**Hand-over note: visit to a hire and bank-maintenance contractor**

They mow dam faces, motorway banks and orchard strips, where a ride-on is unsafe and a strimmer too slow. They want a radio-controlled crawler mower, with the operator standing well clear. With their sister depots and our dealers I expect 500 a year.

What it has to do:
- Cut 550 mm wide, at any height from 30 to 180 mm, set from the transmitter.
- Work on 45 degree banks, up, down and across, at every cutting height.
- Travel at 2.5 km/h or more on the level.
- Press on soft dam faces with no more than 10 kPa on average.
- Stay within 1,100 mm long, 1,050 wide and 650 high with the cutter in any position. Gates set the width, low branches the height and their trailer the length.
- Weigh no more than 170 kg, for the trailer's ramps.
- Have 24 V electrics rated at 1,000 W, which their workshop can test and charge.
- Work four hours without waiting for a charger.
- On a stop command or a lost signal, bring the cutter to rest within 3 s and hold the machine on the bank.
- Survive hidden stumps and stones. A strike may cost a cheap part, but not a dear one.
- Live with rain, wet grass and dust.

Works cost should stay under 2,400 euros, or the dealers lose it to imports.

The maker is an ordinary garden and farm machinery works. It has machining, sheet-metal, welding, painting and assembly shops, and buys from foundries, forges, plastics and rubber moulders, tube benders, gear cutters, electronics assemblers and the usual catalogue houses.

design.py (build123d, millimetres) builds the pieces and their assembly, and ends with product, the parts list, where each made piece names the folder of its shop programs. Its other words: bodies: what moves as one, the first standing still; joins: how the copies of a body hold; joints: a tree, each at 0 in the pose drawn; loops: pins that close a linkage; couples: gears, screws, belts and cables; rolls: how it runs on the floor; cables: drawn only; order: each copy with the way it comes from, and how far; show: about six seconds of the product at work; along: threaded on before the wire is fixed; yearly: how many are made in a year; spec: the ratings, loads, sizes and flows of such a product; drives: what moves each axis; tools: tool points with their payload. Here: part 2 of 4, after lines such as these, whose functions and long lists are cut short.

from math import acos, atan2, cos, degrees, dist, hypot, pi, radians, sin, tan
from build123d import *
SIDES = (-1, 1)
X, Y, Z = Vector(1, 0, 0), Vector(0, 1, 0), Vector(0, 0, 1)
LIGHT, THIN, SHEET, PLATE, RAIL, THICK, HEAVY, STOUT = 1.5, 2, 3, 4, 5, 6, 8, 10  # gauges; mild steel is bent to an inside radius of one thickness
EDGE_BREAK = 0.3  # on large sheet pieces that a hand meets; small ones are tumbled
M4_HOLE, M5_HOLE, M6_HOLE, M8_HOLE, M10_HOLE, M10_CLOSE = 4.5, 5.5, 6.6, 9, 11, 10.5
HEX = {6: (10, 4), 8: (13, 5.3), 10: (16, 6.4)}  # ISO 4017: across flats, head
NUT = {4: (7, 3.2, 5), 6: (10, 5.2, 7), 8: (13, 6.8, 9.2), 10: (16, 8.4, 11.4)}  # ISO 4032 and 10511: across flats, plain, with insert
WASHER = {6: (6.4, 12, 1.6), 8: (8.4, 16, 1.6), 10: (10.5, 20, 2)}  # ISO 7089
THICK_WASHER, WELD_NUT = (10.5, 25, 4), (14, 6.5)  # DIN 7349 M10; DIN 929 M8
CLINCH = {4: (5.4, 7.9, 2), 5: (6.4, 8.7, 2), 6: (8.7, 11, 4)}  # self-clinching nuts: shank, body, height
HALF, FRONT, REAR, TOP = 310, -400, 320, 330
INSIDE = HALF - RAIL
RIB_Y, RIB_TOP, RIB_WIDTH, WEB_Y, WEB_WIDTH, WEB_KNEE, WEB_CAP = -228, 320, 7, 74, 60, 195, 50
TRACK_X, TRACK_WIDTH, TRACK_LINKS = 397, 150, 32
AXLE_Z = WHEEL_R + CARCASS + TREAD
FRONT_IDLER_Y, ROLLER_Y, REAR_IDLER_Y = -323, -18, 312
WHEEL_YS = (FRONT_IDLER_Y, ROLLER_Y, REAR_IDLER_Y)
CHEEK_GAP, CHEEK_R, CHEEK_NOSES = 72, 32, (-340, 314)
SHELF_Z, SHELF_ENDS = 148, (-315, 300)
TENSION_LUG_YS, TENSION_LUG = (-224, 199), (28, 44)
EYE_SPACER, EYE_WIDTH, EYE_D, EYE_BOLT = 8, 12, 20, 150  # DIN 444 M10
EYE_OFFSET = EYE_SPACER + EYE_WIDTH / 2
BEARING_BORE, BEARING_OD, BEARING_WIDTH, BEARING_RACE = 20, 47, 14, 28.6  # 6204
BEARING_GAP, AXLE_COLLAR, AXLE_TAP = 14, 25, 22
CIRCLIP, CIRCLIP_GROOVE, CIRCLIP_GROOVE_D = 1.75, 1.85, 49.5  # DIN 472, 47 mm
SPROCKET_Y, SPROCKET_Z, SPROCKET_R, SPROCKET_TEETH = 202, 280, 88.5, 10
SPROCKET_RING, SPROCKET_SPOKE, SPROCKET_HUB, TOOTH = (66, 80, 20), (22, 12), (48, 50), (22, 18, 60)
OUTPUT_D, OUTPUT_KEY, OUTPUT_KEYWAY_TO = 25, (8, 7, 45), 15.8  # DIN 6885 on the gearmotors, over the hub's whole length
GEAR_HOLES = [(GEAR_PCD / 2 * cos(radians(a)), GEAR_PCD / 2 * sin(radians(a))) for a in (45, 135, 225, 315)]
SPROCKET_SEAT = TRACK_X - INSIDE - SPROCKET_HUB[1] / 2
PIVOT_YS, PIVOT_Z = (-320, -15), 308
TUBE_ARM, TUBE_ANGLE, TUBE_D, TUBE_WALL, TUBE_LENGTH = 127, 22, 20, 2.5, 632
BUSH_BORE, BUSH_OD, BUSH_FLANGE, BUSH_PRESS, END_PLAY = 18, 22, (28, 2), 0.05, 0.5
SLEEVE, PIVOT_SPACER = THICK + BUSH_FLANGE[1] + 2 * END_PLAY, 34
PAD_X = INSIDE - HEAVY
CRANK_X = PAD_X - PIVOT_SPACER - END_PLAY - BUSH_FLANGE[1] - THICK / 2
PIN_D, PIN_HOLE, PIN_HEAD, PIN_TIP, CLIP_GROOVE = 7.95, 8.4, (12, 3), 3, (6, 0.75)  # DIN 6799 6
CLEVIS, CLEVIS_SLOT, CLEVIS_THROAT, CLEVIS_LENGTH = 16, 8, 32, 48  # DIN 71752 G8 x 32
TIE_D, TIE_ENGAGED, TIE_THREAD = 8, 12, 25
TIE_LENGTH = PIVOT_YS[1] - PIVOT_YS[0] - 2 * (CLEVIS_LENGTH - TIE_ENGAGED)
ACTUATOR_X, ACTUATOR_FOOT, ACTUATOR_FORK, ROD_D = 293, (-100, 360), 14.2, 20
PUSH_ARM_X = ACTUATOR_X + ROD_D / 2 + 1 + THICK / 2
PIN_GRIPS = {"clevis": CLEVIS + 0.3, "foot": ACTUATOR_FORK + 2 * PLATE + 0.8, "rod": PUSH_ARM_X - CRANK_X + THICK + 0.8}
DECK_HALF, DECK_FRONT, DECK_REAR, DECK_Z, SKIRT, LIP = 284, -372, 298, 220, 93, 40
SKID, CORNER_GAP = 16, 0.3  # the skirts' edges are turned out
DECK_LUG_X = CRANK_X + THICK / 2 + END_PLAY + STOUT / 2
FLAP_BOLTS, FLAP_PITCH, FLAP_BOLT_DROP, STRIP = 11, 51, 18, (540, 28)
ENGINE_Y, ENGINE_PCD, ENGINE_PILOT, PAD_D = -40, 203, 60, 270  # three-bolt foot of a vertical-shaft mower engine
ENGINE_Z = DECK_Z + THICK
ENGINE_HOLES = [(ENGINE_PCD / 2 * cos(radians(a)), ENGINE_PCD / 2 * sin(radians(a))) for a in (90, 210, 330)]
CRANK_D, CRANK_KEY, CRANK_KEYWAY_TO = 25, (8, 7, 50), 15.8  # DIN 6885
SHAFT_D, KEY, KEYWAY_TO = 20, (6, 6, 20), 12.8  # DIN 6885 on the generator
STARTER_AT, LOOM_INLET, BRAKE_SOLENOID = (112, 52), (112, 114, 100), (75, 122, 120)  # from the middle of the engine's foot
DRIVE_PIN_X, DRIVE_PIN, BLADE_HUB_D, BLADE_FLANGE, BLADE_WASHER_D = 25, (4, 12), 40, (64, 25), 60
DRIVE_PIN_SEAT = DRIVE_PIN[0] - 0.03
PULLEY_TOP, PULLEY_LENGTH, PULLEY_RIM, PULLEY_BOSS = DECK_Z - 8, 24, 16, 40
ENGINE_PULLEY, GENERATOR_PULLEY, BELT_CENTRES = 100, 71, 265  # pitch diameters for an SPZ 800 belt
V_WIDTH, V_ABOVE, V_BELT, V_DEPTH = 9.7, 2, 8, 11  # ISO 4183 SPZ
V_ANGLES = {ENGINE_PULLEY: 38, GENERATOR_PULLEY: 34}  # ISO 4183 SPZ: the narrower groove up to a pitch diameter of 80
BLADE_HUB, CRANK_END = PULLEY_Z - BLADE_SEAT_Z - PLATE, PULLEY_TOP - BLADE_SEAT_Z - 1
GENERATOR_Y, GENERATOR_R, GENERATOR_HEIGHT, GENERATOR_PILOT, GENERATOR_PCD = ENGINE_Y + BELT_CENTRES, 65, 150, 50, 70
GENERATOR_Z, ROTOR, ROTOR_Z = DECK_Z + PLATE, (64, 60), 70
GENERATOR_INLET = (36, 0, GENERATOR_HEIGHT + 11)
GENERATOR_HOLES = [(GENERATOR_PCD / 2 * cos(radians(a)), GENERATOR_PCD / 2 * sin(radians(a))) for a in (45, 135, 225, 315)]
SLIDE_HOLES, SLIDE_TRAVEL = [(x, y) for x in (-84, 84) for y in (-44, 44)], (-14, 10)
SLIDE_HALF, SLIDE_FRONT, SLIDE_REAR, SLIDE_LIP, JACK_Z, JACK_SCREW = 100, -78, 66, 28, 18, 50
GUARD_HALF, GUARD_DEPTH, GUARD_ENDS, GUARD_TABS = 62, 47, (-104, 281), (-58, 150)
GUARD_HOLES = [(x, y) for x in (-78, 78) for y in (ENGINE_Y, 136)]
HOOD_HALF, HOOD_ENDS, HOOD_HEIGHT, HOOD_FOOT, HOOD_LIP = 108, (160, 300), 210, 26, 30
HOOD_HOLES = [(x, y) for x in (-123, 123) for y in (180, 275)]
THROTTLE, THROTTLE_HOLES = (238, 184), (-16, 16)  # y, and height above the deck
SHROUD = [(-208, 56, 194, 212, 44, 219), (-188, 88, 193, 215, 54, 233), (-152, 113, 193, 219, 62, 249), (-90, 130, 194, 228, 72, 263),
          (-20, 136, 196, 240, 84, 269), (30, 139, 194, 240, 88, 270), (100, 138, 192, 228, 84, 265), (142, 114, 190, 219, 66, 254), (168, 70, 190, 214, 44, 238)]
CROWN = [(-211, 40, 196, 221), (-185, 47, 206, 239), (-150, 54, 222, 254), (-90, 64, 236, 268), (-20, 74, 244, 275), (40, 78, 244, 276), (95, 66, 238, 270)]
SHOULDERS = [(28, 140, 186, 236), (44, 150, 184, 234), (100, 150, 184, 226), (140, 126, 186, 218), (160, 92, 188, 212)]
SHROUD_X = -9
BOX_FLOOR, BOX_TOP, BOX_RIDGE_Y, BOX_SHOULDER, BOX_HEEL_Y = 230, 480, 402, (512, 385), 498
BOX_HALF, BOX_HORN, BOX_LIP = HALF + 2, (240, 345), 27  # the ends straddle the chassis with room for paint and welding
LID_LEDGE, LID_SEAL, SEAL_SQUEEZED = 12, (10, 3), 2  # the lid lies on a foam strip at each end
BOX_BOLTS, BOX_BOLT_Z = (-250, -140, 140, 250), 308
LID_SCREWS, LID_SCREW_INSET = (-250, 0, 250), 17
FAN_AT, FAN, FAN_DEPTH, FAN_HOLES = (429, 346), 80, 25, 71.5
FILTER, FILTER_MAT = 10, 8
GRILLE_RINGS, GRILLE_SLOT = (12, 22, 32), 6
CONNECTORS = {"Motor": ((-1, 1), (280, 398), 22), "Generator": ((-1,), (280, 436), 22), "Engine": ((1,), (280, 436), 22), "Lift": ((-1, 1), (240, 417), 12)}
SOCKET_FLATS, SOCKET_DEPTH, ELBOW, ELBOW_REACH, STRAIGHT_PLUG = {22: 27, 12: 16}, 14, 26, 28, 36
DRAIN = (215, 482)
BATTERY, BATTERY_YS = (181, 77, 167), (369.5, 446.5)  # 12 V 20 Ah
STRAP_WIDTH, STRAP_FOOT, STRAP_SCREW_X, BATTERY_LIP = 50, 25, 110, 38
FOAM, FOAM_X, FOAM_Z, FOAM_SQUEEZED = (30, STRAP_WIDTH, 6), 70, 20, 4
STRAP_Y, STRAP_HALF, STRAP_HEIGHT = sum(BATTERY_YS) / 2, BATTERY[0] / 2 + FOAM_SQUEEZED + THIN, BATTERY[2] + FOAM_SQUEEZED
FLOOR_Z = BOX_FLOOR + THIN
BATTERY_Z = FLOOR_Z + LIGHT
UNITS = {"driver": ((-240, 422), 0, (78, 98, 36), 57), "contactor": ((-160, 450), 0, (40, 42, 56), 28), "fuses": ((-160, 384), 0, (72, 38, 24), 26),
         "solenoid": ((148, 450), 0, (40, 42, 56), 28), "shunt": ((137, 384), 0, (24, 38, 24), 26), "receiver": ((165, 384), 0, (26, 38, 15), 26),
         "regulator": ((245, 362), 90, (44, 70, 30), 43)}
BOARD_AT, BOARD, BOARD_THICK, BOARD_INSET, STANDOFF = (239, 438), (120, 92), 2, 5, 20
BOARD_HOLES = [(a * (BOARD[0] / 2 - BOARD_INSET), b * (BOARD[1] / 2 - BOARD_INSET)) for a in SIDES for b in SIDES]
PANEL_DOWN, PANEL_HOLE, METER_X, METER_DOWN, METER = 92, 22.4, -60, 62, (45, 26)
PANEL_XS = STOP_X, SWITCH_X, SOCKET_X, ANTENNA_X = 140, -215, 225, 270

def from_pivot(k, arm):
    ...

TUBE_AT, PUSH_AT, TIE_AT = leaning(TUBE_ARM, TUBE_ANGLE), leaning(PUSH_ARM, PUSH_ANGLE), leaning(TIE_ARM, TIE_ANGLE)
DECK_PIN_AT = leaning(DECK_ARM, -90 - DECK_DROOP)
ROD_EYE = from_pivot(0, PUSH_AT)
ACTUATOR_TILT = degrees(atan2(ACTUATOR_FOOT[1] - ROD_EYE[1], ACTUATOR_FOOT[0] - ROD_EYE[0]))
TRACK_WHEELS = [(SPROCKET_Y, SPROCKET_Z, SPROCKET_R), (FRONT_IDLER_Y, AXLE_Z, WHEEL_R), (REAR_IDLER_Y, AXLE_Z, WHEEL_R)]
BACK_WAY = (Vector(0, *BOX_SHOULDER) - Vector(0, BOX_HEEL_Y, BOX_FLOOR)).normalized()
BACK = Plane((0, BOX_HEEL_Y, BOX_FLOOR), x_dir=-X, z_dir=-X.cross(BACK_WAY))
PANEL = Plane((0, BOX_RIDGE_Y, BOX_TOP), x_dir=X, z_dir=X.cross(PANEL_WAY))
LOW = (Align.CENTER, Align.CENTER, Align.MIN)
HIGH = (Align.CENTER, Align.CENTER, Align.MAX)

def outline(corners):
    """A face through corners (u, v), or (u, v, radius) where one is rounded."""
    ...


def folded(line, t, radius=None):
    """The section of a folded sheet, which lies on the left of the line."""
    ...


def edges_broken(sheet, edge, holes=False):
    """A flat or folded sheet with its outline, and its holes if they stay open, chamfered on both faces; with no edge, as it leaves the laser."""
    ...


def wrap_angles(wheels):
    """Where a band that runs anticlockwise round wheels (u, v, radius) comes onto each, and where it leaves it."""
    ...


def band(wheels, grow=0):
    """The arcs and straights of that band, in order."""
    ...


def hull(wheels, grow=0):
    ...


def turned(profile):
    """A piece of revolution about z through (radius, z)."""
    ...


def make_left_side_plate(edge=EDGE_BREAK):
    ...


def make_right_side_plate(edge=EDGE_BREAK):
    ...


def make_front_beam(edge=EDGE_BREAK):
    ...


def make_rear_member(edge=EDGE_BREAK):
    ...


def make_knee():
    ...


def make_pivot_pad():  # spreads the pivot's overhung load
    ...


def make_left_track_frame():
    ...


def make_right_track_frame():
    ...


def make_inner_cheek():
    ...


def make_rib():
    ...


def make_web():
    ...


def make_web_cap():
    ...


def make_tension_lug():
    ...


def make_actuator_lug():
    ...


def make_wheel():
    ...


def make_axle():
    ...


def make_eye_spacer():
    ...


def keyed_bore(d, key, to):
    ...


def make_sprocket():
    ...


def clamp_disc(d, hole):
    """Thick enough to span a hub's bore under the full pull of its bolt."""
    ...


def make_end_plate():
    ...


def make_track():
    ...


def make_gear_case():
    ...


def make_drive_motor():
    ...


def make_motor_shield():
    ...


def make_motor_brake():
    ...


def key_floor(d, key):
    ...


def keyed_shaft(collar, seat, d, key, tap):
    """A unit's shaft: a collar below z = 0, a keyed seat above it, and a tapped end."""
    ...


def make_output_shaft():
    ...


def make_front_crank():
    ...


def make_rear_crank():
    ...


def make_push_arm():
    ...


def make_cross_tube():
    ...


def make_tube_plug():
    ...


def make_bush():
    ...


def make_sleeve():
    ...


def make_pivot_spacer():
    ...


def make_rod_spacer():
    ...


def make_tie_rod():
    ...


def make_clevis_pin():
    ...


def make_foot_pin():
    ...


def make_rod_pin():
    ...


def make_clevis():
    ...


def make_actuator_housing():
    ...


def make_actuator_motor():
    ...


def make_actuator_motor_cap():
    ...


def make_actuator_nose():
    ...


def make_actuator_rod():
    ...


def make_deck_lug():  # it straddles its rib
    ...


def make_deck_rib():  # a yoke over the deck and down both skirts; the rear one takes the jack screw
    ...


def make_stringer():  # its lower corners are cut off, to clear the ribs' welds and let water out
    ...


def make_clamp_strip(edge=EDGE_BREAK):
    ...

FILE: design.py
BLADE_HUB_PROFILE = [(BLADE_HUB_D / 2 - 0.5, BLADE_HUB), (BLADE_HUB_D / 2, BLADE_HUB - 0.5), (BLADE_HUB_D / 2, BLADE_FLANGE[1], 2), (BLADE_FLANGE[0] / 2, BLADE_FLANGE[1]), (BLADE_FLANGE[0] / 2, 0)]


def make_blade_hub():
    with BuildPart() as hub:
        with BuildSketch(Plane.XZ):
            add(outline([(0, BLADE_HUB), *BLADE_HUB_PROFILE, (0, 0)]))
        revolve(axis=Axis.Z)
        extrude(keyed_bore(CRANK_D, CRANK_KEY, CRANK_KEYWAY_TO), BLADE_HUB, mode=Mode.SUBTRACT)
        with Locations((0, 0, BLADE_HUB)):
            Cone(CRANK_D / 2 - 1, CRANK_D / 2 + 0.5, 1.5, align=HIGH, mode=Mode.SUBTRACT)
        with Locations(*[(s * DRIVE_PIN_X, 0) for s in SIDES]):
            Hole(DRIVE_PIN_SEAT / 2)
    return hub.part


def make_blade_washer():  # it covers the drive pins, so that they cannot drop out
    return clamp_disc(BLADE_WASHER_D, M10_CLOSE)


def v_section(pitch_d, depth):
    top, lean = pitch_d / 2 + V_ABOVE, depth * tan(radians(V_ANGLES[pitch_d] / 2))
    return [(top, V_WIDTH / 2), (top - depth, V_WIDTH / 2 - lean), (top - depth, lean - V_WIDTH / 2), (top, -V_WIDTH / 2)]


def pulley_profile(pitch_d):
    return [(PULLEY_BOSS / 2 - 0.5, PULLEY_LENGTH), (PULLEY_BOSS / 2, PULLEY_LENGTH - 0.5), (PULLEY_BOSS / 2, PULLEY_RIM, 1), (pitch_d / 2 + V_ABOVE, PULLEY_RIM), (pitch_d / 2 + V_ABOVE, 0)]


def pulley(pitch_d, bore, key, to):
    with BuildPart() as wheel:
        with BuildSketch(Plane.XZ):
            add(outline([(0, PULLEY_LENGTH), *pulley_profile(pitch_d), (0, 0)]))
            with Locations((0, PULLEY_RIM / 2)):
                add(outline(v_section(pitch_d, V_DEPTH)), mode=Mode.SUBTRACT)
        revolve(axis=Axis.Z)
        extrude(keyed_bore(bore, key, to), PULLEY_LENGTH, mode=Mode.SUBTRACT)
        with Locations((0, 0, PULLEY_LENGTH)):
            Cone(bore / 2 - 1, bore / 2 + 0.5, 1.5, align=HIGH, mode=Mode.SUBTRACT)
    return wheel.part


def make_engine_pulley():
    return pulley(ENGINE_PULLEY, CRANK_D, CRANK_KEY, CRANK_KEYWAY_TO)


def make_generator_pulley():
    return pulley(GENERATOR_PULLEY, SHAFT_D, KEY, KEYWAY_TO)


def make_belt():
    path = Wire(band([(0, 0, ENGINE_PULLEY / 2), (0, BELT_CENTRES, GENERATOR_PULLEY / 2)]))
    start = path @ 0
    with BuildPart() as belt:
        with BuildSketch(Plane(start, x_dir=start.normalized(), z_dir=start.normalized().cross(Z))):
            with Locations((-ENGINE_PULLEY / 2, 0)):
                add(outline(v_section(ENGINE_PULLEY, V_BELT)))
        sweep(path=path, is_frenet=False)
    return belt.part


def make_generator_slide():
    with BuildPart() as slide:
        with BuildSketch():
            add(outline([(-25, SLIDE_FRONT + 2 * PLATE), (25, SLIDE_FRONT + 2 * PLATE), (25, SLIDE_FRONT + 3 * PLATE), (SLIDE_HALF, SLIDE_FRONT + 3 * PLATE, 6),
                         (SLIDE_HALF, SLIDE_REAR + 4, 6), (-SLIDE_HALF, SLIDE_REAR + 4, 6), (-SLIDE_HALF, SLIDE_FRONT + 3 * PLATE, 6), (-25, SLIDE_FRONT + 3 * PLATE)]))
            Circle(GENERATOR_PILOT / 2 + 0.2, mode=Mode.SUBTRACT)
            with Locations(*GENERATOR_HOLES):
                Circle(M6_HOLE / 2, mode=Mode.SUBTRACT)
            with Locations(*SLIDE_HOLES):
                Circle(M8_HOLE / 2, mode=Mode.SUBTRACT)
        extrude(amount=PLATE)
        with BuildSketch(Plane.YZ):
            add(folded([(SLIDE_FRONT, SLIDE_LIP), (SLIDE_FRONT, 0), (SLIDE_FRONT + 3 * PLATE, 0)], PLATE))
        extrude(amount=25, both=True)
    return slide.part


def make_belt_guard():  # a closed pan, which comes off over the blade hub
    tab, floor, inset, rim = GUARD_HOLES[-1][0] + 10, -GUARD_DEPTH, 2 * LIGHT + 1, -0.5
    with BuildPart() as guard:
        with BuildSketch(Plane.XZ.offset(-GUARD_ENDS[0])):
            add(folded([(-GUARD_HALF, rim), (-GUARD_HALF, floor), (GUARD_HALF, floor), (GUARD_HALF, rim)], LIGHT))
        extrude(amount=GUARD_ENDS[0] - GUARD_ENDS[1])
        with Locations(*[(0, y, floor) for y in GUARD_ENDS]):  # corner reliefs
            Box(3 * GUARD_HALF, 2 * inset, inset, align=LOW, mode=Mode.SUBTRACT)
        with Locations((0, sum(GUARD_TABS) / 2, 0)):  # bend reliefs beside the tabs
            Box(3 * GUARD_HALF, GUARD_TABS[1] - GUARD_TABS[0] + 2 * LIGHT, inset, align=HIGH, mode=Mode.SUBTRACT)
        with BuildSketch(Plane.XZ.offset(-GUARD_TABS[0])):
            add(folded([(-tab, -LIGHT), (-GUARD_HALF, -LIGHT), (-GUARD_HALF, floor), (GUARD_HALF, floor), (GUARD_HALF, -LIGHT), (tab, -LIGHT)], LIGHT))
        extrude(amount=GUARD_TABS[0] - GUARD_TABS[1])
        with BuildSketch(Plane.YZ):
            add(folded([(GUARD_ENDS[0], rim), (GUARD_ENDS[0], floor), (GUARD_ENDS[1], floor), (GUARD_ENDS[1], rim)], LIGHT))
        extrude(amount=GUARD_HALF - inset, both=True)
        with Locations((0, GUARD_ENDS[0] + LIGHT / 2, rim), (0, GUARD_ENDS[1] - LIGHT / 2, rim)):  # the end walls reach the side walls
            Box(2 * (GUARD_HALF - LIGHT - CORNER_GAP), LIGHT, rim - floor - inset, align=HIGH)
        with Locations(*GUARD_HOLES):
            Hole(M6_HOLE / 2, depth=LIGHT)
        with Locations((0, ENGINE_Y)):
            Hole(BLADE_FLANGE[0] / 2 + 2)
    return guard.part


def hood_wall(line):
    """A section along the hood, with its heel cut clear of the deck's rear lip, and the holes for its screws."""
    with BuildPart() as wall:
        with BuildSketch(Plane.XZ.offset(-HOOD_ENDS[0] - 2 * LIGHT - 1)):
            add(folded(line, LIGHT))
        extrude(amount=HOOD_ENDS[0] + 2 * LIGHT + 1 - HOOD_ENDS[1])
        with BuildSketch(Plane.YZ):
            add(outline([(DECK_REAR - 2 * SHEET, 0), (HOOD_ENDS[1], 0), (HOOD_ENDS[1], 40), (DECK_REAR - 2 * SHEET, 12)]))
        extrude(amount=HOOD_HALF + HOOD_FOOT, both=True, mode=Mode.SUBTRACT)
        with Locations(*HOOD_HOLES):
            Hole(M6_HOLE / 2, depth=LIGHT)
    return wall.part


def make_hood_side():  # welded on, as the brake's ram has no room for a channel this deep
    return hood_wall([(HOOD_HALF + HOOD_FOOT, LIGHT), (HOOD_HALF, LIGHT), (HOOD_HALF, HOOD_HEIGHT - LIGHT)])


def make_hood(edge=EDGE_BREAK):
    foot, inset = HOOD_HALF + HOOD_FOOT, 2 * LIGHT + 1
    with BuildPart() as hood:
        add(hood_wall([(HOOD_HALF, HOOD_HEIGHT), (-HOOD_HALF, HOOD_HEIGHT), (-HOOD_HALF, LIGHT), (-foot, LIGHT)]))
        with BuildSketch(Plane.YZ):
            add(folded([(HOOD_ENDS[1], HOOD_HEIGHT), (HOOD_ENDS[0], HOOD_HEIGHT), (HOOD_ENDS[0], HOOD_HEIGHT - HOOD_LIP)], LIGHT))
        extrude(amount=HOOD_HALF - inset, both=True)
        with BuildSketch(Plane.YZ):
            with Locations(*[(THROTTLE[0] + y, THROTTLE[1]) for y in THROTTLE_HOLES]):
                Circle(M6_HOLE / 2)
        extrude(amount=-foot, mode=Mode.SUBTRACT)
    return edges_broken(hood.part, edge)


def make_generator():
    with BuildPart() as generator:
        Cylinder(GENERATOR_R, GENERATOR_HEIGHT, align=LOW)
        fillet(faces().sort_by(Axis.Z)[-1].edges(), 12)
        with Locations((0, 0, 22)), PolarLocations(GENERATOR_R, 24):
            Box(10, 7, GENERATOR_HEIGHT - 50, align=LOW, mode=Mode.SUBTRACT)
        Cylinder(GENERATOR_PILOT / 2, PLATE, align=HIGH)
        with Locations((0, 0, GENERATOR_HEIGHT)):
            Box(44, 44, 22, align=LOW)
        with Locations(Plane.YZ), Locations(GENERATOR_INLET[1:]):  # gland
            Cylinder(9, GENERATOR_INLET[0], align=LOW)
        Cylinder(12.55, 2 * ROTOR_Z, mode=Mode.SUBTRACT)
        with Locations((0, 0, ROTOR_Z)):
            Cylinder(ROTOR[0] / 2 + 0.5, ROTOR[1] + 0.2, mode=Mode.SUBTRACT)
        with Locations(*GENERATOR_HOLES):
            Cylinder(3, 15, align=LOW, mode=Mode.SUBTRACT)
    return generator.part


def make_generator_shaft():
    reach = GENERATOR_Z - PULLEY_TOP + ROTOR_Z
    with BuildPart() as shaft:
        add(keyed_shaft((25, reach), PULLEY_LENGTH - 1, SHAFT_D, KEY, (8, 20)))
        with Locations((0, 0, -reach)):
            Cylinder(ROTOR[0] / 2, ROTOR[1])
    return shaft.part


# Engine, from the middle of its foot: a bought unit, of which only the outside and the crankshaft are drawn

def make_crankshaft():
    return keyed_shaft((30, ENGINE_Z - PULLEY_TOP + 99.5), CRANK_END, CRANK_D, CRANK_KEY, (10, 28))


def make_engine_block():
    with BuildPart() as block:
        with BuildSketch(Plane.XZ):
            add(outline([(0, -THICK), (ENGINE_PILOT / 2, -THICK), (ENGINE_PILOT / 2, 0), (114, 0), (114, 22, 4), (98, 26, 6), (98, 140, 14), (0, 140)]))
        revolve(axis=Axis.Z)
        with Locations((-20, -60, 102)):
            Box(84, 175, 72, align=(Align.CENTER, Align.MAX, Align.CENTER))
        with BuildSketch(*[Plane.XZ.offset(104 + 9 * k) for k in range(12)]):
            with Locations((-20, 98)):
                RectangleRounded(116, 84, 14)
        extrude(amount=3)
        with Locations(Plane.XZ.offset(212)), Locations((-22, 110)):
            Box(116, 82, 23, align=LOW)
        with Locations((*STARTER_AT, 30)):  # starter motor
            Cylinder(30, 110, align=LOW)
        with Locations(Plane(LOOM_INLET, x_dir=X, z_dir=-Y)):  # gland and terminal box
            Cylinder(9, 14, align=LOW)
            with Locations((0, 0, 14)):
                Box(32, 36, 24, align=LOW)
        with Locations((-100, 30, 20)):  # oil filler
            Cylinder(12, 40, align=LOW)
        with Locations((-128, 30, 40)):
            Cylinder(9, 100, align=LOW)
            Box(30, 18, 20, align=(Align.MIN, Align.CENTER, Align.MIN))
        Cylinder(15.05, 200, mode=Mode.SUBTRACT)
        with Locations(*ENGINE_HOLES):
            Cylinder(4, 19, align=LOW, mode=Mode.SUBTRACT)
    return block.part


def make_engine_brake():  # the solenoid that holds the flywheel brake's lever off, and with it the ignition's earthing switch
    with BuildPart() as brake:
        with Locations(Plane(BRAKE_SOLENOID, x_dir=Y, z_dir=-X)):
            Cylinder(16, 65, align=LOW)
            Cylinder(4, 95, align=LOW)
            with Locations((0, -10, 32)):
                Box(24, 20, 50)
            with Locations((-12, 0, 95)):
                Box(40, 12, 6)
        add(make_engine_block(), mode=Mode.SUBTRACT)
    return brake.part


def make_valve_cover():
    with BuildPart() as cover:
        with BuildSketch(Plane.XZ.offset(235)):
            add(outline([(-82, 152, 8), (-82, 96, 12), (-50, 70, 12), (38, 70, 12), (38, 152, 8)]))
        extrude(amount=4)
        with BuildSketch(Plane.XZ.offset(239)):
            add(outline([(-72, 146, 10), (-72, 100, 14), (-46, 78, 14), (28, 78, 14), (28, 146, 10)]))
        extrude(amount=19, taper=12)
        with BuildSketch(Plane.XZ.offset(239)):
            add(outline([(-80, 124, 3), (-80, 112, 3), (-22, 106, 10), (36, 118, 3), (36, 151, 3), (4, 151, 3), (-24, 120, 8)]))
        extrude(amount=24, taper=6)
        with BuildSketch(Plane.XZ.offset(239)):
            with Locations((-76, 145), (-68, 92), (32, 78)):
                RegularPolygon(4.5, 6)
        extrude(amount=5)
    return cover.part


def make_muffler():
    with BuildPart() as muffler:
        with BuildSketch(Plane.XY.offset(76)):
            add(outline([(-218, -235, 10), (-86, -235, 10), (-86, -112, 10), (-180, -112, 30), (-218, -156, 20)]))
        extrude(amount=80)
        fillet(faces().sort_by(Axis.Z)[-1].edges(), 6)
        with BuildSketch(Plane.XY.offset(156)):
            add(outline([(-170, -222, 8), (-98, -222, 8), (-98, -130, 8), (-150, -130, 8)]))
        extrude(amount=6, taper=40)
        with BuildSketch(Plane.XZ.offset(235)):
            with Locations((-118, 113)), GridLocations(0, 9, 1, 8):
                SlotOverall(44, 5)
        extrude(amount=-6, mode=Mode.SUBTRACT)
        with Locations((-86, -223, 110)):
            Box(6, 20, 40, align=(Align.MIN, Align.CENTER, Align.CENTER))
        with Locations(Plane.XZ.offset(235)), Locations((-186, 112)):
            Cylinder(12, 10, align=LOW)
            Cylinder(10, 20, mode=Mode.SUBTRACT)
    return muffler.part


def make_air_filter():
    with BuildPart() as case:
        with BuildSketch(Plane.XY.offset(76)):
            add(outline([(84, -238, 18), (178, -238, 24), (212, -165, 30), (212, -40, 24), (140, -40, 16), (120, -110, 20), (84, -130, 10)]))
        extrude(amount=94)
        fillet(faces().sort_by(Axis.Z)[-1].edges(), 9)
        with BuildSketch(Plane.XY.offset(132)):
            add(outline([(81, -241, 20), (180, -241, 26), (215, -166, 32), (215, -37, 26), (138, -37, 18), (118, -108, 18), (81, -128, 12)]))
        extrude(amount=5)
        with BuildSketch(Plane.XY.offset(164)):
            with Locations((186, -120)):
                RectangleRounded(20, 120, 8)
            with Locations((180, -150), (180, -90)):
                RectangleRounded(40, 12, 4)
        extrude(amount=14)
        with Locations(Plane.YZ.offset(36)), Locations((-222, 110)):  # carburettor
            Cylinder(10, 55, align=LOW)
            with Locations((0, 0, 22)):
                Box(24, 46, 22)
    return case.part


def make_blower_housing():
    with BuildPart() as housing:
        with BuildSketch(Plane.XY.offset(140)):
            add(hull([(0, 0, 108), (-15, -140, 48)]))
            add(outline([(-124, 52, 14), (112, 52, 14), (112, 118, 30), (54, 158, 30), (-68, 158, 30), (-124, 118, 30)]))  # fuel tank
        extrude(amount=60)
        with BuildSketch(Plane.XY.offset(150), Plane.XY.offset(166)):
            add(hull([(0, 0, 108), (-15, -140, 48)], 3))
        extrude(amount=5)
        with Locations((-128, 30, 140)):  # dipstick
            Cylinder(14, 20, align=LOW)
            with Locations((0, 0, 24)):
                Box(40, 10, 18, rotation=(0, -25, 0))
            Box(40, 16, 8, align=(Align.MIN, Align.CENTER, Align.MIN))
    return housing.part


def crown_body():
    with BuildPart() as crown:
        for y, half, low, high in CROWN:
            with BuildSketch(Plane.XZ.offset(-y)), Locations((SHROUD_X, 0)):
                add(outline([(-half, low), (half, low), (half, high - 6), (half * 0.6, high), (-half * 0.6, high), (-half, high - 6)]))
        loft()
    return crown.part


def make_shroud_crown():
    with BuildPart() as crown:
        add(crown_body())
        with BuildSketch(Plane.XY.offset(262)):
            with Locations((SHROUD_X, 20)), GridLocations(74, 13, 2, 8):
                SlotOverall(44, 6)
        extrude(amount=20, mode=Mode.SUBTRACT)
        with BuildSketch(Plane.XY.offset(278)):
            add(outline([(SHROUD_X + x, y, 8) for x, y in ((-24, -165), (24, -165), (33, -80), (-33, -80))]))
        recess = extrude(amount=-60, mode=Mode.PRIVATE)
        add(recess - crown_body().moved(Pos(0, 0, -3)), mode=Mode.SUBTRACT)
        add(make_blower_housing(), mode=Mode.SUBTRACT)
    return crown.part


def shroud_section(y, half, low, high, top_half, top):
    side = [(half - 4, low), (half, high, 5), (top_half, top, 5)]
    return Plane((SHROUD_X, y, 0), x_dir=X, z_dir=-Y) * outline([*side, *[(-c[0], *c[1:]) for c in side[::-1]]])


def make_engine_shroud():
    with BuildPart() as shroud:
        loft([shroud_section(*row) for row in SHROUD])
        loft([shroud_section(*row, row[1] - 44, row[3] + 14) for row in SHOULDERS], ruled=True)
        add(crown_body(), mode=Mode.SUBTRACT)
        add(make_blower_housing(), mode=Mode.SUBTRACT)
        with Locations((SHROUD_X, 132, 242)):
            Box(190, 56, 40, align=LOW, mode=Mode.SUBTRACT)
    return shroud.part


def make_starter_grip():
    with BuildPart() as grip:
        with Locations((-22, 132, 242)):
            Cylinder(9, 20, align=LOW)
        with BuildSketch(Plane.XZ.offset(-132)):
            add(outline([(-66, 244, 4), (-22, 255), (14, 270, 4), (8, 286, 4), (-30, 275, 20), (-70, 258, 4)]))
        extrude(amount=10, both=True)
        with Locations((54, 128, 242)):  # fuel cap
            Cylinder(22, 18, align=LOW)
            Box(80, 20, 3, align=(Align.MAX, Align.CENTER, Align.MIN))
    return grip.part


def make_throttle():
    with BuildPart() as throttle:
        with BuildSketch():
            add(hull([(0, 0, 32), (34, -14, 14)]))
        extrude(amount=24)
        fillet(faces().sort_by(Axis.Z)[-1].edges(), 5)
        with BuildSketch(Plane.XY.offset(9)):
            add(hull([(-10, 20, 7), (-46, 68, 5)]))
        extrude(amount=6)
        with Locations((-46, 70, 12)):
            Cylinder(7, 62)
        with Locations(*[(y, 0) for y in THROTTLE_HOLES]):
            Cylinder(3, 14, align=LOW, mode=Mode.SUBTRACT)
    return throttle.part


# Rear box

def on_back(up, inward):
    spot = BACK.from_local_coords((0, up, -inward))
    return spot.Y, spot.Z


UNIT_PLACES = {name: Pos(*middle, FLOOR_Z) * Rot(0, 0, turn) for name, (middle, turn, _, _) in UNITS.items()}
UNIT_HOLES = [tuple((UNIT_PLACES[name] * Pos(0, s * unit[3])).position)[:2] for name, unit in UNITS.items() for s in SIDES]
STANDOFF_HOLES = [(BOARD_AT[0] + x, BOARD_AT[1] + y) for x, y in BOARD_HOLES]
FAN_SCREWS = [(FAN_AT[0] + a * FAN_HOLES / 2, FAN_AT[1] + b * FAN_HOLES / 2) for a in SIDES for b in SIDES]


SOCKETS = [(name, s, size, x, z) for name, (sides, (x, z), size) in CONNECTORS.items() for s in sides]


def under_lid(depth):
    """The line of the lid, that far inside it, from the tray's rear lip to its front wall."""
    spots = [Vector(on_back(BOX_LIP + 3, 0)), Vector(BOX_SHOULDER), Vector(BOX_RIDGE_Y, BOX_TOP), Vector(REAR + THIN, BOX_TOP)]
    lefts = [Z.cross((b - a).normalized()) for a, b in zip(spots, spots[1:])]
    return [tuple(spot + (a + b) * (depth / (1 + a.dot(b))))[:2] for spot, a, b in zip(spots, lefts[:1] + lefts, lefts + lefts[-1:])]


def make_box_tray():
    heel = (BOX_HEEL_Y - LIGHT / BACK_WAY.Z, BOX_FLOOR)
    with BuildPart() as tray:
        with BuildSketch(Plane.YZ):
            add(folded([(REAR, BOX_TOP - 2 * LIGHT), (REAR, BOX_FLOOR), heel, on_back(BOX_LIP + 3, LIGHT)], THIN))
        extrude(amount=BOX_HALF, both=True)
        with BuildSketch(Plane.XZ.offset(-REAR)):
            with Locations(*[(x, BOX_BOLT_Z) for x in BOX_BOLTS]):
                Circle(M8_HOLE / 2)
            with Locations((0, BOX_TOP - LID_SCREW_INSET)):
                Circle(CLINCH[5][0] / 2)
            for _, s, size, x, z in SOCKETS:
                with Locations((s * x, z)):
                    Circle(size / 2 + 0.2)
        extrude(amount=-THIN, mode=Mode.SUBTRACT)
        with BuildSketch(Plane.XY.offset(BOX_FLOOR)):
            with Locations(*UNIT_HOLES):
                Circle(CLINCH[4][0] / 2)
            with Locations(*[(s * STRAP_SCREW_X, STRAP_Y) for s in SIDES]):
                Circle(CLINCH[6][0] / 2)
            with Locations(*STANDOFF_HOLES):
                Circle(4.2 / 2)
            with Locations(*[(s * DRAIN[0], DRAIN[1]) for s in SIDES]):
                Circle(3)
        extrude(amount=THIN, mode=Mode.SUBTRACT)
        with Locations(BACK), Locations(*[(x, LID_SCREW_INSET) for x in LID_SCREWS]):
            Hole(CLINCH[5][0] / 2, depth=2 * THIN + 1)
    return tray.part


def make_box_end(edge=EDGE_BREAK):
    with BuildPart() as end:
        with BuildSketch(Plane.YZ):
            add(outline([(REAR - 3, BOX_TOP + 2, 2), (*BOX_HORN, 6), (REAR - 30, BOX_FLOOR - 2, 6), (BOX_HEEL_Y + 2, BOX_FLOOR - 2, 4),
                         (BOX_SHOULDER[0] + 2, BOX_SHOULDER[1] + 1, 4), (BOX_RIDGE_Y + 1, BOX_TOP + 2, 4)]))
            with Locations(FAN_AT):
                for r in GRILLE_RINGS:
                    gap = degrees((GRILLE_SLOT + 4) / r)
                    with PolarLocations(0, 3):
                        SlotArc(Edge.make_circle(r, start_angle=90 + gap / 2, end_angle=210 - gap / 2), GRILLE_SLOT, mode=Mode.SUBTRACT)
            with Locations(*FAN_SCREWS):
                Circle(M4_HOLE / 2, mode=Mode.SUBTRACT)
        extrude(amount=LIGHT / 2, both=True)
    return edges_broken(end.part, edge, holes=True)


def make_lid_ledge():
    with BuildPart() as ledge:
        with BuildSketch(Plane.YZ):
            add(folded(under_lid(LIGHT + SEAL_SQUEEZED), LIGHT))
        extrude(amount=LID_LEDGE / 2, both=True)
    return ledge.part


def make_lid_seal():
    with BuildPart() as seal:
        with BuildSketch(Plane.YZ):
            add(folded(under_lid(LIGHT + SEAL_SQUEEZED - LID_SEAL[1]), LID_SEAL[1], 2 * LIGHT))
        extrude(amount=LID_SEAL[0] / 2, both=True)
    return seal.part


def make_box_lid(edge=EDGE_BREAK):  # its front lip hooks over the tray's wall, and its back laps the tray's rear lip
    with BuildPart() as lid:
        with BuildSketch(Plane.YZ):
            add(folded([on_back(2, 0), BOX_SHOULDER, (BOX_RIDGE_Y, BOX_TOP), (REAR - LIGHT, BOX_TOP), (REAR - LIGHT, BOX_TOP - BOX_LIP)], LIGHT))
        extrude(amount=BOX_HALF - 1, both=True)
        with Locations(Plane.XZ.offset(-REAR)), Locations((0, BOX_TOP - LID_SCREW_INSET)):
            Hole(M5_HOLE / 2, depth=LIGHT + 1)
        with Locations(BACK), Locations(*[(x, LID_SCREW_INSET) for x in LID_SCREWS]):
            Hole(M5_HOLE / 2, depth=LIGHT + 1)
        with BuildSketch(PANEL):
            with Locations(*[(x, PANEL_DOWN) for x in PANEL_XS]):
                Circle(PANEL_HOLE / 2)
            with Locations((METER_X, METER_DOWN)):
                Rectangle(METER[0] + 0.5, METER[1] + 0.5)
        extrude(amount=-LIGHT, mode=Mode.SUBTRACT)
    return edges_broken(lid.part, edge)


def make_battery_strap():
    half, top = STRAP_HALF, STRAP_HEIGHT + THIN
    with BuildPart() as strap:
        with BuildSketch(Plane.XZ):
            add(folded([(half + STRAP_FOOT, THIN), (half, THIN), (half, top), (-half, top), (-half, THIN), (-half - STRAP_FOOT, THIN)], THIN))
        extrude(amount=STRAP_WIDTH / 2, both=True)
        with Locations(*[(s * STRAP_SCREW_X, 0) for s in SIDES]):
            Hole(M6_HOLE / 2)
    return strap.part


def make_battery_tray():
    half = BATTERY[1] + FOAM_SQUEEZED + LIGHT
    with BuildPart() as tray:
        with BuildSketch(Plane.YZ):
            add(folded([(-half, BATTERY_LIP), (-half, 0), (half, 0), (half, BATTERY_LIP)], LIGHT))
        extrude(amount=STRAP_SCREW_X + 12, both=True)
        with Locations(*[(s * STRAP_SCREW_X, 0) for s in SIDES]):
            Hole(M6_HOLE / 2)
    return tray.part

def make_battery_pad():
    with BuildPart() as pad:
        Box(*FOAM, align=HIGH)
    return pad.part


POST = (BATTERY[0] / 2 - 11, 11 - BATTERY[1] / 2, BATTERY[2] - 14)


def make_battery():
    with BuildPart() as battery:
        Box(*BATTERY, align=LOW)
        fillet(edges().group_by(Axis.Z)[0] + edges().filter_by(Axis.Z), 3)
        with Locations(*[(s * POST[0], *POST[1:]) for s in SIDES]):
            Box(22, 22, 14, align=LOW, mode=Mode.SUBTRACT)
            Box(12, 12, 10, align=LOW)
    return battery.part


def make_terminal_boot():  # it grips the post, and the lead leaves along x
    with BuildPart() as boot:
        with Locations((4, 0, 0.5)):
            Box(26, 18, 12, align=LOW)
        fillet(edges().group_by(Axis.Z)[-1], 2)
        Box(11.8, 11.8, 10, align=LOW, mode=Mode.SUBTRACT)
        with Locations(Plane.YZ), Locations((0, 5.5)):
            Cylinder(4, 20, align=LOW, mode=Mode.SUBTRACT)
    return boot.part


def floor_unit(name, posts=(), fins=0):
    """A potted or cased unit with two ears, and with terminals or fins on top."""
    (width, length, height), ear = UNITS[name][2:]
    with BuildPart() as unit:
        with BuildSketch():
            RectangleRounded(min(width, 30), 2 * ear + 10, 4)
            with Locations((0, -ear), (0, ear)):
                Circle(M4_HOLE / 2, mode=Mode.SUBTRACT)
        extrude(amount=3)
        with BuildSketch():
            RectangleRounded(width, length, 3)
        extrude(amount=height)
        if fins:
            with Locations((0, 0, height)), GridLocations(width / (fins + 1), 0, fins, 1):
                Box(4, length - 40, 10, align=HIGH, mode=Mode.SUBTRACT)
        with Locations(*[(x, y, height) for x, y in posts]):
            Cylinder(4, 8, align=LOW)
    return unit.part


POSTS = {"driver": [(x, y) for x in (-26, 0, 26) for y in (-40, 40)], "contactor": [(0, -12), (0, 12), (-13, 0), (13, 0)], "shunt": [(0, -12), (0, 12), (7, 0)],
         "fuses": [(27, -12), (27, 12), (9, 12), (-9, 12), (-27, 12), (-27, -12), (-9, -12)],  # bus bar; main, generator and socket; switched bar; control and starter
         "regulator": [(-12, -26), (12, -26), (-12, 26), (12, 26)], "receiver": [(0, 12), (0, -12)]}
POSTS["solenoid"] = POSTS["contactor"]


def make_motor_driver():
    return floor_unit("driver", POSTS["driver"], 8)


def make_contactor():
    return floor_unit("contactor", POSTS["contactor"])


def make_fuse_block():
    return floor_unit("fuses", POSTS["fuses"])


def make_battery_shunt():
    return floor_unit("shunt", POSTS["shunt"])


def make_regulator():
    return floor_unit("regulator", POSTS["regulator"], 4)


def make_receiver():
    return floor_unit("receiver", POSTS["receiver"])


def make_control_board():
    with BuildPart() as board:
        with BuildSketch():
            Rectangle(*BOARD)
            with Locations(*BOARD_HOLES):
                Circle(3.2 / 2, mode=Mode.SUBTRACT)
        extrude(amount=BOARD_THICK)
    return board.part


def make_fan():
    with BuildPart() as fan:
        with BuildSketch():
            RectangleRounded(FAN, FAN, 4)
            Circle(FAN / 2 - 2, mode=Mode.SUBTRACT)
            Circle(16)
            with PolarLocations(26, 7):
                Rectangle(28, 5, rotation=20)
            with GridLocations(FAN_HOLES, FAN_HOLES, 2, 2):
                Circle(M4_HOLE / 2, mode=Mode.SUBTRACT)
        extrude(amount=FAN_DEPTH)
    return fan.part


def make_fan_filter():  # its grid keeps the mat off the fan
    with BuildPart() as frame:
        with BuildSketch():
            RectangleRounded(FAN, FAN, 4)
            Circle(FAN / 2 - 2, mode=Mode.SUBTRACT)
            with GridLocations(FAN_HOLES, FAN_HOLES, 2, 2):
                Circle(M4_HOLE / 2, mode=Mode.SUBTRACT)
        extrude(amount=FILTER)
        with BuildSketch(Plane.XY.offset(FILTER_MAT)):
            with GridLocations(8, 0, 9, 1):
                Rectangle(1.5, FAN)
            with GridLocations(0, 8, 1, 9):
                Rectangle(FAN, 1.5)
            Circle(FAN / 2 - 1, mode=Mode.INTERSECT)
        extrude(amount=FILTER - FILTER_MAT)
    return frame.part


def make_filter_mat():
    with BuildPart() as mat:
        Cylinder(FAN / 2 - 2, FILTER_MAT, align=LOW)
    return mat.part


def make_stop_button():
    return turned([(0, -42), (10, -42), (10, -14), (11, -14), (11, 0), (15, 0), (15, 8), (9, 10), (9, 17), (20, 17), (20, 25, 3), (0, 29)])


def make_main_switch():
    with BuildPart() as switch:
        add(turned([(0, -40), (10, -40), (10, -14), (11, -14), (11, 0), (17, 0), (17, 5, 2), (9, 8), (0, 8)]))
        with Locations((0, 0, 8)):
            Box(6, 26, 16, align=LOW)
    return switch.part


def make_charge_socket():
    return turned([(0, -24), (9, -24), (9, -14), (11, -14), (11, 0), (14, 0), (14, 12, 2), (0, 12)])


def make_antenna():  # outside, as the steel box screens the receiver
    return turned([(0, -14), (11, -14), (11, 0), (15, 0), (15, 10, 5), (0, 10)])


def make_meter():
    with BuildPart() as meter:
        Box(METER[0] + 6, METER[1] + 6, 3, align=LOW)
        Box(*METER, 18, align=HIGH)
        with Locations((0, 0, 3)):
            Box(METER[0] - 10, METER[1] - 10, 0.6, align=HIGH, mode=Mode.SUBTRACT)
        with BuildSketch(Plane.XZ):
            for s in SIDES:
                add(outline([(s * METER[0] / 2, -LIGHT), (s * (METER[0] / 2 + 0.8), -LIGHT), (s * METER[0] / 2, -10)]))
        extrude(amount=4, both=True)
    return meter.part


# Standard parts

def hexagon(flats, height):
    with BuildPart() as head:
        with BuildSketch():
            RegularPolygon(flats / 2, 6, major_radius=False)
        extrude(amount=height)
        edge = flats * 0.06
        add(turned([(0, 0), (flats / 2, 0), (flats * 0.6, edge * 1.3), (flats * 0.6, height - edge * 1.3), (flats / 2, height), (0, height)]), mode=Mode.INTERSECT)
    return head.part


def shank(d, length):
    return turned([(0, 0), (d / 2, 0), (d / 2, 0.6 - length), (d / 2 - 0.6, -length), (0, -length)])


def make_bolt(d, length):
    with BuildPart() as bolt:
        add(hexagon(*HEX[d]))
        add(shank(d, length))
    return bolt.part


def make_button_screw(d, length):
    head, height, key = {3: (5.7, 1.65, 2), 4: (7.6, 2.2, 2.5), 5: (9.5, 2.75, 3), 6: (10.5, 3.3, 4)}[d]
    with BuildPart() as screw:
        add(turned([(0, 0), (head / 2, 0), (head / 2, height * 0.15), (head * 0.42, height * 0.55), (head * 0.24, height), (0, height)]))
        add(shank(d, length))
        with BuildSketch(Plane.XY.offset(height)):
            RegularPolygon(key / 2, 6, major_radius=False)
        extrude(amount=-height * 0.6, mode=Mode.SUBTRACT)
    return screw.part


def make_nut(d, locking=False):
    flats, plain, high = NUT[d]
    with BuildPart() as nut:
        add(hexagon(flats, plain))
        if locking:
            with Locations((0, 0, plain)):
                Cone(flats * 0.47, flats * 0.4, high - plain, align=LOW)
        Hole(d / 2)
    return nut.part


def make_ring(bore, outside, height):
    return turned([(bore / 2, 0), (outside / 2, 0), (outside / 2, height), (bore / 2, height)])


def make_clinch_nut(d):
    neck, body, height = CLINCH[d]
    return turned([(d / 2, -0.9), (neck / 2, -0.9), (neck / 2, 0), (body / 2, 0), (body / 2, height), (d / 2, height)])


def make_e_clip():
    with BuildPart() as clip:
        with BuildSketch():
            Circle(6)
            Circle(CLIP_GROOVE[0] / 2, mode=Mode.SUBTRACT)
            Rectangle(6, 5.3, align=(Align.MIN, Align.CENTER), mode=Mode.SUBTRACT)
        extrude(amount=0.7)
    return clip.part


def make_circlip():
    with BuildPart() as clip:
        with BuildSketch():
            Circle(CIRCLIP_GROOVE_D / 2)
            Circle(CIRCLIP_GROOVE_D / 2 - 4, mode=Mode.SUBTRACT)
            Rectangle(CIRCLIP_GROOVE_D, 12, align=(Align.MIN, Align.CENTER), mode=Mode.SUBTRACT)
        extrude(amount=CIRCLIP)
    return clip.part


def make_eye_bolt():
    with BuildPart() as bolt:
        Sphere(EYE_D / 2)
        Cylinder(5, EYE_BOLT, align=LOW)
        Box(EYE_WIDTH, 2 * EYE_D, 3 * EYE_BOLT, mode=Mode.INTERSECT)
        with Locations(Plane.YZ):
            Hole(5.1)
    return bolt.part


def make_key(width, height, length):
    with BuildPart() as key:
        with BuildSketch(Plane.YZ):
            SlotOverall(length, width, rotation=90)
        extrude(amount=height)
    return key.part


def make_socket(size):
    """The fixed half of a sealed connector, with its flange on z = 0 and its thread through the wall."""
    with BuildPart() as socket:
        with BuildSketch():
            RegularPolygon(SOCKET_FLATS[size] / 2, 6, major_radius=False)
        extrude(amount=3)
        Cylinder(size / 2 - 1, 12, align=LOW)
        Cylinder(size / 2, SOCKET_DEPTH, align=HIGH)
        with Locations((0, size / 2 - 1, 3)):  # key
            Box(2, 2, 9, align=LOW)
    return socket.part


def make_plug(size):
    """Its other half, with the coupling ring and the cable grip; the large ones are elbows, whose cable leaves along x."""
    with BuildPart() as plug:
        with Locations((0, 0, 3)):
            Cylinder(size / 2 + 2.5, 12, align=LOW)
            Cylinder(size / 2 - 0.5, (ELBOW + 9 if size > 12 else STRAIGHT_PLUG) - 3, align=LOW)
        fillet(faces().sort_by(Axis.Z)[-1].edges(), 2)
        if size > 12:
            with Locations(Plane.YZ), Locations((0, ELBOW)):
                Cylinder(8, ELBOW_REACH, align=LOW)
        add(make_socket(size), mode=Mode.SUBTRACT)
    return plug.part


def make_thin_nut(d, flats, height=5):
    with BuildPart() as nut:
        add(hexagon(flats, height))
        Hole(d / 2)
    return nut.part


# Places

def along(point, axis, x_dir=None):
    return Plane(Vector(point), x_dir=x_dir, z_dir=Vector(axis)).location


def outward(s, x, y, z):
    """On side s, with z toward the outside and y up."""
    return along((s * x, y, z), X * s, Y * s)


def inward(s, x, y, z):
    return along((s * x, y, z), X * -s, Y * -s)


def half_turn(s):
    return Rot(0, 0, 90 - 90 * s)


WHEELS = [outward(s, TRACK_X, y, AXLE_Z) for s in SIDES for y in WHEEL_YS]
BEARINGS = [wheel * Rot(turn, 0, 0) * Pos(0, 0, BEARING_GAP / 2) for wheel in WHEELS for turn in (180, 0)]
CHEEK_FACE = CHEEK_GAP / 2 + PLATE
# Each tensioner: side, the way its cheek faces, the axle's y, the lug's y, and the way from axle to lug
TENSIONERS = [(s, face, y, lug, 1 if lug > y else -1) for s in SIDES for face in SIDES for y, lug in zip(WHEEL_YS[::2], TENSION_LUG_YS)]
EYE_SEATS = [along((s * TRACK_X + face * CHEEK_FACE, y, AXLE_Z), X * face) for s, face, y, _, _ in TENSIONERS]
ROLLER_SEATS = [along((s * TRACK_X + face * CHEEK_FACE, ROLLER_Y, AXLE_Z), X * face) for s in SIDES for face in SIDES]
GEARMOTORS = [outward(s, INSIDE, SPROCKET_Y, SPROCKET_Z) for s in SIDES]
TOOTH_PHASE = degrees(wrap_angles(TRACK_WHEELS)[0][0]) + 180 / SPROCKET_TEETH
SPROCKET_SEATS = [place * Pos(0, 0, SPROCKET_SEAT) * Rot(0, 0, s * TOOTH_PHASE) for s, place in zip(SIDES, GEARMOTORS)]
PIVOTS = [(s, y, PIVOT_Z) for y in PIVOT_YS for s in SIDES]
DECK_PINS = [(s, *from_pivot(k, DECK_PIN_AT)) for k in (0, 1) for s in SIDES]
HANGER_SEATS = [inward(s, DECK_LUG_X - STOUT / 2, y, z) for s, y, z in DECK_PINS]  # the bolts go in from the engine bay, into the tapped lugs
TIE_PINS = [(s, *from_pivot(k, TIE_AT)) for k in (0, 1) for s in SIDES]
CLEVISES = [along((s * CRANK_X, y, z), Y * way, X) for (s, y, z), way in zip(TIE_PINS, (1, 1, -1, -1))]
ACTUATORS = [Pos(s * ACTUATOR_X, *ACTUATOR_FOOT) * Rot(ACTUATOR_TILT, 0, 0) for s in SIDES]
PINS = {"clevis": [inward(s, CRANK_X + CLEVIS / 2, y, z) for s, y, z in TIE_PINS],
        "foot": [inward(s, ACTUATOR_X + ACTUATOR_FORK / 2 + PLATE, *ACTUATOR_FOOT) for s in SIDES],
        "rod": [inward(s, PUSH_ARM_X + THICK / 2, *ROD_EYE) for s in SIDES]}
FLAPS = [along((0, DECK_FRONT, DECK_Z - FLAP_BOLT_DROP), -Y, X), along((0, DECK_REAR, DECK_Z - FLAP_BOLT_DROP), Y, -X)]
ENGINE, GENERATOR = Pos(0, ENGINE_Y, ENGINE_Z), Pos(0, GENERATOR_Y, GENERATOR_Z)
CRANK_SEAT, GENERATOR_SEAT = along((0, ENGINE_Y, PULLEY_TOP), -Z, X), along((0, GENERATOR_Y, PULLEY_TOP), -Z, X)
UNDER_DECK = DECK_Z - SHEET
THROTTLE_PLACE = outward(-1, HOOD_HALF, THROTTLE[0], DECK_Z + THROTTLE[1])
SOCKET_SEATS = {name: [along((s * x, REAR, z), -Y, X * -s) for s in sides] for name, (sides, (x, z), _) in CONNECTORS.items()}
LARGE_SOCKETS = [place for name, places in SOCKET_SEATS.items() if name != "Lift" for place in places]
LID_SEATS = [along((0, REAR - LIGHT, BOX_TOP - LID_SCREW_INSET), -Y), *[BACK.location * Pos(x, LID_SCREW_INSET) for x in LID_SCREWS]]
PANEL_SEATS = [PANEL.location * Pos(x, PANEL_DOWN) for x in PANEL_XS]
BATTERIES = [Pos(0, y, BATTERY_Z) * half_turn(s) for y, s in zip(BATTERY_YS, (1, -1))]
BOOTS = [place * Pos(s * POST[0], *POST[1:]) * half_turn(s) for place in BATTERIES for s in SIDES]
# The batteries sit between foam pads: two under the strap's top, two on its legs, two on the tray's lips.
PAD_SEATS = [*[Pos(s * FOAM_X, 0, STRAP_HEIGHT) for s in SIDES], *[along((s * (STRAP_HALF - THIN), 0, FOAM_Z), X * s, Z) for s in SIDES],
             *[along((0, s * (BATTERY[1] + FOAM_SQUEEZED), FOAM_Z), Y * s, Z) for s in SIDES]]
BOARD_Z = BOX_FLOOR + STANDOFF


def behind(place, depth):
    """On the far face of a wall of that depth, looking the other way."""
    return place * Pos(0, 0, -depth) * Rot(180, 0, 0)


if __name__ == "__main__":
    inner_cheek, rib, web, tension_lug, actuator_lug = make_inner_cheek(), make_rib(), make_web(), make_tension_lug(), make_actuator_lug()
    knee, pivot_pad, battery_pad, web_cap, deck_rib, stringer = make_knee(), make_pivot_pad(), make_battery_pad(), make_web_cap(), make_deck_rib(), make_stringer()
    lid_ledge, lid_seal, boot, fan_filter, filter_mat = make_lid_ledge(), make_lid_seal(), make_terminal_boot(), make_fan_filter(), make_filter_mat()
    wheel, axle, eye_spacer, eye_bolt, circlip = make_wheel(), make_axle(), make_eye_spacer(), make_eye_bolt(), make_circlip()
    inner_ring, outer_ring = make_ring(BEARING_BORE, BEARING_RACE, BEARING_WIDTH), make_ring(BEARING_RACE + 0.1, BEARING_OD, BEARING_WIDTH)
    sprocket, track, output_shaft, key = make_sprocket(), make_track(), make_output_shaft(), make_key(*OUTPUT_KEY)
    gear_case, drive_motor, motor_shield, motor_brake = make_gear_case(), make_drive_motor(), make_motor_shield(), make_motor_brake()
    front_crank, rear_crank, push_arm, bush, sleeve = make_front_crank(), make_rear_crank(), make_push_arm(), make_bush(), make_sleeve()
    pivot_spacer, rod_spacer, tie_rod, clevis, e_clip = make_pivot_spacer(), make_rod_spacer(), make_tie_rod(), make_clevis(), make_e_clip()
    clevis_pin, foot_pin, rod_pin, tube_plug = make_clevis_pin(), make_foot_pin(), make_rod_pin(), make_tube_plug()
    housing, lift_motor, motor_cap, nose, rod = make_actuator_housing(), make_actuator_motor(), make_actuator_motor_cap(), make_actuator_nose(), make_actuator_rod()
    deck_lug, clamp_strip, box_end, battery, contactor, fan = make_deck_lug(), make_clamp_strip(), make_box_end(), make_battery(), make_contactor(), make_fan()
    bolt = {size: make_bolt(*size) for size in ((10, 45), (10, 25), (10, 80), (10, 30), (8, 20), (8, 25), (8, JACK_SCREW), (6, 16), (6, 12))}
    screw = {size: make_button_screw(*size) for size in ((6, 20), (6, 12), (6, 10), (5, 8), (4, 8), (4, 45), (3, 6))}
    nut, lock_nut = {d: make_nut(d) for d in (8, 10)}, {d: make_nut(d, True) for d in NUT}
    washer, clinch_nut = {d: make_ring(*sizes) for d, sizes in WASHER.items()}, {d: make_clinch_nut(d) for d in CLINCH}
    wide_washer, end_plate, standoff = make_ring(10.5, 30, 2.5), make_end_plate(), make_ring(3, 4.2, STANDOFF)
    thick_washer, weld_nut = make_ring(*THICK_WASHER), make_thin_nut(8, *WELD_NUT)
    drive_pin = turned([(0, 0), (1.6, 0), (2, 0.4), (2, DRIVE_PIN[1] - 0.4), (1.6, DRIVE_PIN[1]), (0, DRIVE_PIN[1])])
    socket, wall_plug, panel_nut = {d: make_socket(d) for d in SOCKET_FLATS}, {d: make_plug(d) for d in SOCKET_FLATS}, {d: make_thin_nut(d, flats) for d, flats in SOCKET_FLATS.items()}
    shaft_ends = [*[seat * Pos(0, 0, SPROCKET_HUB[1]) for seat in SPROCKET_SEATS], GENERATOR_SEAT * Pos(0, 0, PULLEY_LENGTH)]
    assembly = Compound(children=[
        Pos(-HALF, 0, 0) * make_right_side_plate(),  # Right side plate-1
        Pos(HALF, 0, 0) * make_left_side_plate(),  # Left side plate-1
        Pos(0, FRONT, TOP) * make_front_beam(),  # Front beam-1
        Pos(0, REAR, BOX_FLOOR) * make_rear_member(),  # Rear member-1
        *[Pos(s * INSIDE, REAR + 1.5 * PLATE, BOX_FLOOR - PLATE) * half_turn(s) * knee for s in SIDES],  # Knee
        *[Pos(s * (INSIDE - HEAVY / 2), y, z) * pivot_pad for s, y, z in PIVOTS],  # Pivot pad
        Pos(-TRACK_X, 0, AXLE_Z) * make_right_track_frame(),  # Right track frame-1
        Pos(TRACK_X, 0, AXLE_Z) * make_left_track_frame(),  # Left track frame-1
        *[Pos(s * (TRACK_X - CHEEK_GAP / 2 - PLATE / 2), 0, AXLE_Z) * inner_cheek for s in SIDES],  # Inner cheek
        *[Pos(s * HALF, RIB_Y, SHELF_Z) * half_turn(s) * rib for s in SIDES],  # Rib
        *[Pos(s * HALF, WEB_Y, SHELF_Z) * half_turn(s) * web for s in SIDES],  # Web
        *[Pos(s * (HALF + WEB_WIDTH / 2), WEB_Y + (PLATE + WEB_CAP) / 2, WEB_KNEE) * web_cap for s in SIDES],  # Web cap
        *[Pos(s * TRACK_X + face * CHEEK_FACE, lug, AXLE_Z) * half_turn(face) * tension_lug for s, face, _, lug, _ in TENSIONERS],  # Tension lug
        *[Pos(s * ACTUATOR_X + e * (ACTUATOR_FORK + PLATE) / 2, *ACTUATOR_FOOT) * actuator_lug for s in SIDES for e in SIDES],  # Actuator lug
        *[place * wheel for place in WHEELS],  # Wheel
        *[place * axle for place in WHEELS],  # Axle
        *[place * inner_ring for place in BEARINGS],  # Bearing inner ring
        *[place * outer_ring for place in BEARINGS],  # Bearing outer ring
        *[place * Pos(0, 0, BEARING_WIDTH) * circlip for place in BEARINGS],  # Circlip
        *[place * eye_spacer for place in EYE_SEATS],  # Eye spacer
        *[along((s * TRACK_X + face * (CHEEK_FACE + EYE_OFFSET), y, AXLE_Z), Y * way, X) * eye_bolt for s, face, y, _, way in TENSIONERS],  # Eye bolt
        *[along((s * TRACK_X + face * (CHEEK_FACE + EYE_OFFSET), lug + e * way * THICK / 2, AXLE_Z), Y * e * way, Z) * nut[10] for e in SIDES for s, face, _, lug, way in TENSIONERS],  # Tension nut
        *[place * Pos(0, 0, EYE_SPACER + EYE_WIDTH) * washer[10] for place in EYE_SEATS],  # Idler washer
        *[place * Pos(0, 0, EYE_SPACER + EYE_WIDTH + WASHER[10][2]) * bolt[10, 45] for place in EYE_SEATS],  # Idler bolt
        *[place * wide_washer for place in ROLLER_SEATS],  # Roller washer
        *[place * Pos(0, 0, 2.5) * bolt[10, 25] for place in ROLLER_SEATS],  # Roller bolt
        *[place * gear_case for place in GEARMOTORS],  # Gear case
        *[place * drive_motor for place in GEARMOTORS],  # Drive motor
        *[place * motor_shield for place in GEARMOTORS],  # Motor end shield
        *[place * motor_brake for place in GEARMOTORS],  # Motor brake
        *[place * output_shaft for place in SPROCKET_SEATS],  # Output shaft
        *[place * Pos(x, y, RAIL) * bolt[8, 20] for place in GEARMOTORS for x, y in GEAR_HOLES],  # Gearmotor bolt
        *[place * Pos(0, 0, SPROCKET_HUB[1] / 2) * sprocket for place in SPROCKET_SEATS],  # Sprocket
        *[place * Pos(key_floor(OUTPUT_D, OUTPUT_KEY), 0, (SPROCKET_HUB[1] - 1) / 2) * key for place in SPROCKET_SEATS],  # Key
        GENERATOR_SEAT * Pos(key_floor(SHAFT_D, KEY), 0, (PULLEY_LENGTH - 1) / 2) * make_key(*KEY),  # Generator key-1
        *[place * end_plate for place in shaft_ends],  # End plate
        *[place * Pos(0, 0, THICK) * bolt[8, 20] for place in shaft_ends],  # End bolt
        *[Pos(s * TRACK_X, 0, 0) * track for s in SIDES],  # Track
        Pos(0, *from_pivot(0, TUBE_AT)) * make_cross_tube(),  # Cross tube-1
        *[outward(s, TUBE_LENGTH / 2, *from_pivot(0, TUBE_AT)) * tube_plug for s in SIDES],  # Tube plug
        *[Pos(s * CRANK_X, PIVOT_YS[0], PIVOT_Z) * front_crank for s in SIDES],  # Front crank
        *[Pos(s * PUSH_ARM_X, PIVOT_YS[0], PIVOT_Z) * push_arm for s in SIDES],  # Push arm
        *[Pos(s * CRANK_X, PIVOT_YS[1], PIVOT_Z) * rear_crank for s in SIDES],  # Rear crank
        *[inward(s, CRANK_X + THICK / 2, y, z) * bush for s, y, z in PIVOTS],  # Bush
        *[outward(s, CRANK_X - THICK / 2, y, z) * bush for s, y, z in DECK_PINS],  # Bush
        *[inward(s, PAD_X - PIVOT_SPACER, y, z) * sleeve for s, y, z in PIVOTS],  # Sleeve
        *[place * sleeve for place in HANGER_SEATS],  # Sleeve
        *[inward(s, PAD_X, y, z) * pivot_spacer for s, y, z in PIVOTS],  # Pivot spacer
        *[outward(s, HALF, y, z) * washer[10] for s, y, z in PIVOTS],  # Pivot washer
        *[inward(s, PAD_X - PIVOT_SPACER - SLEEVE, y, z) * thick_washer for s, y, z in PIVOTS],  # Thrust washer
        *[place * Pos(0, 0, SLEEVE) * thick_washer for place in HANGER_SEATS],  # Thrust washer
        *[outward(s, HALF + WASHER[10][2], y, z) * bolt[10, 80] for s, y, z in PIVOTS],  # Pivot bolt
        *[place * Pos(0, 0, SLEEVE + THICK_WASHER[2]) * bolt[10, 25] for place in HANGER_SEATS],  # Hanger bolt
        *[inward(s, PAD_X - PIVOT_SPACER - SLEEVE - THICK_WASHER[2], y, z) * lock_nut[10] for s, y, z in PIVOTS],  # Pivot nut
        *[place * Pos(0, 0, CLEVIS_LENGTH - TIE_ENGAGED + TIE_LENGTH / 2) * tie_rod for place in CLEVISES[:2]],  # Tie rod
        *[place * clevis for place in CLEVISES],  # Clevis
        *[place * Pos(0, 0, CLEVIS_LENGTH) * nut[8] for place in CLEVISES],  # Jam nut
        *[place * clevis_pin for place in PINS["clevis"]],  # Clevis pin
        *[place * foot_pin for place in PINS["foot"]],  # Foot pin
        *[place * rod_pin for place in PINS["rod"]],  # Rod pin
        *[place * Pos(0, 0, PIN_GRIPS[kind]) * Rot(0, 0, -90) * e_clip for kind in PINS for place in PINS[kind]],  # E-clip
        *[outward(s, CRANK_X + THICK / 2 + END_PLAY / 2, *ROD_EYE) * rod_spacer for s in SIDES],  # Rod spacer
        *[place * housing for place in ACTUATORS],  # Actuator housing
        *[place * lift_motor for place in ACTUATORS],  # Actuator motor
        *[place * motor_cap for place in ACTUATORS],  # Actuator motor cap
        *[place * nose for place in ACTUATORS],  # Actuator nose
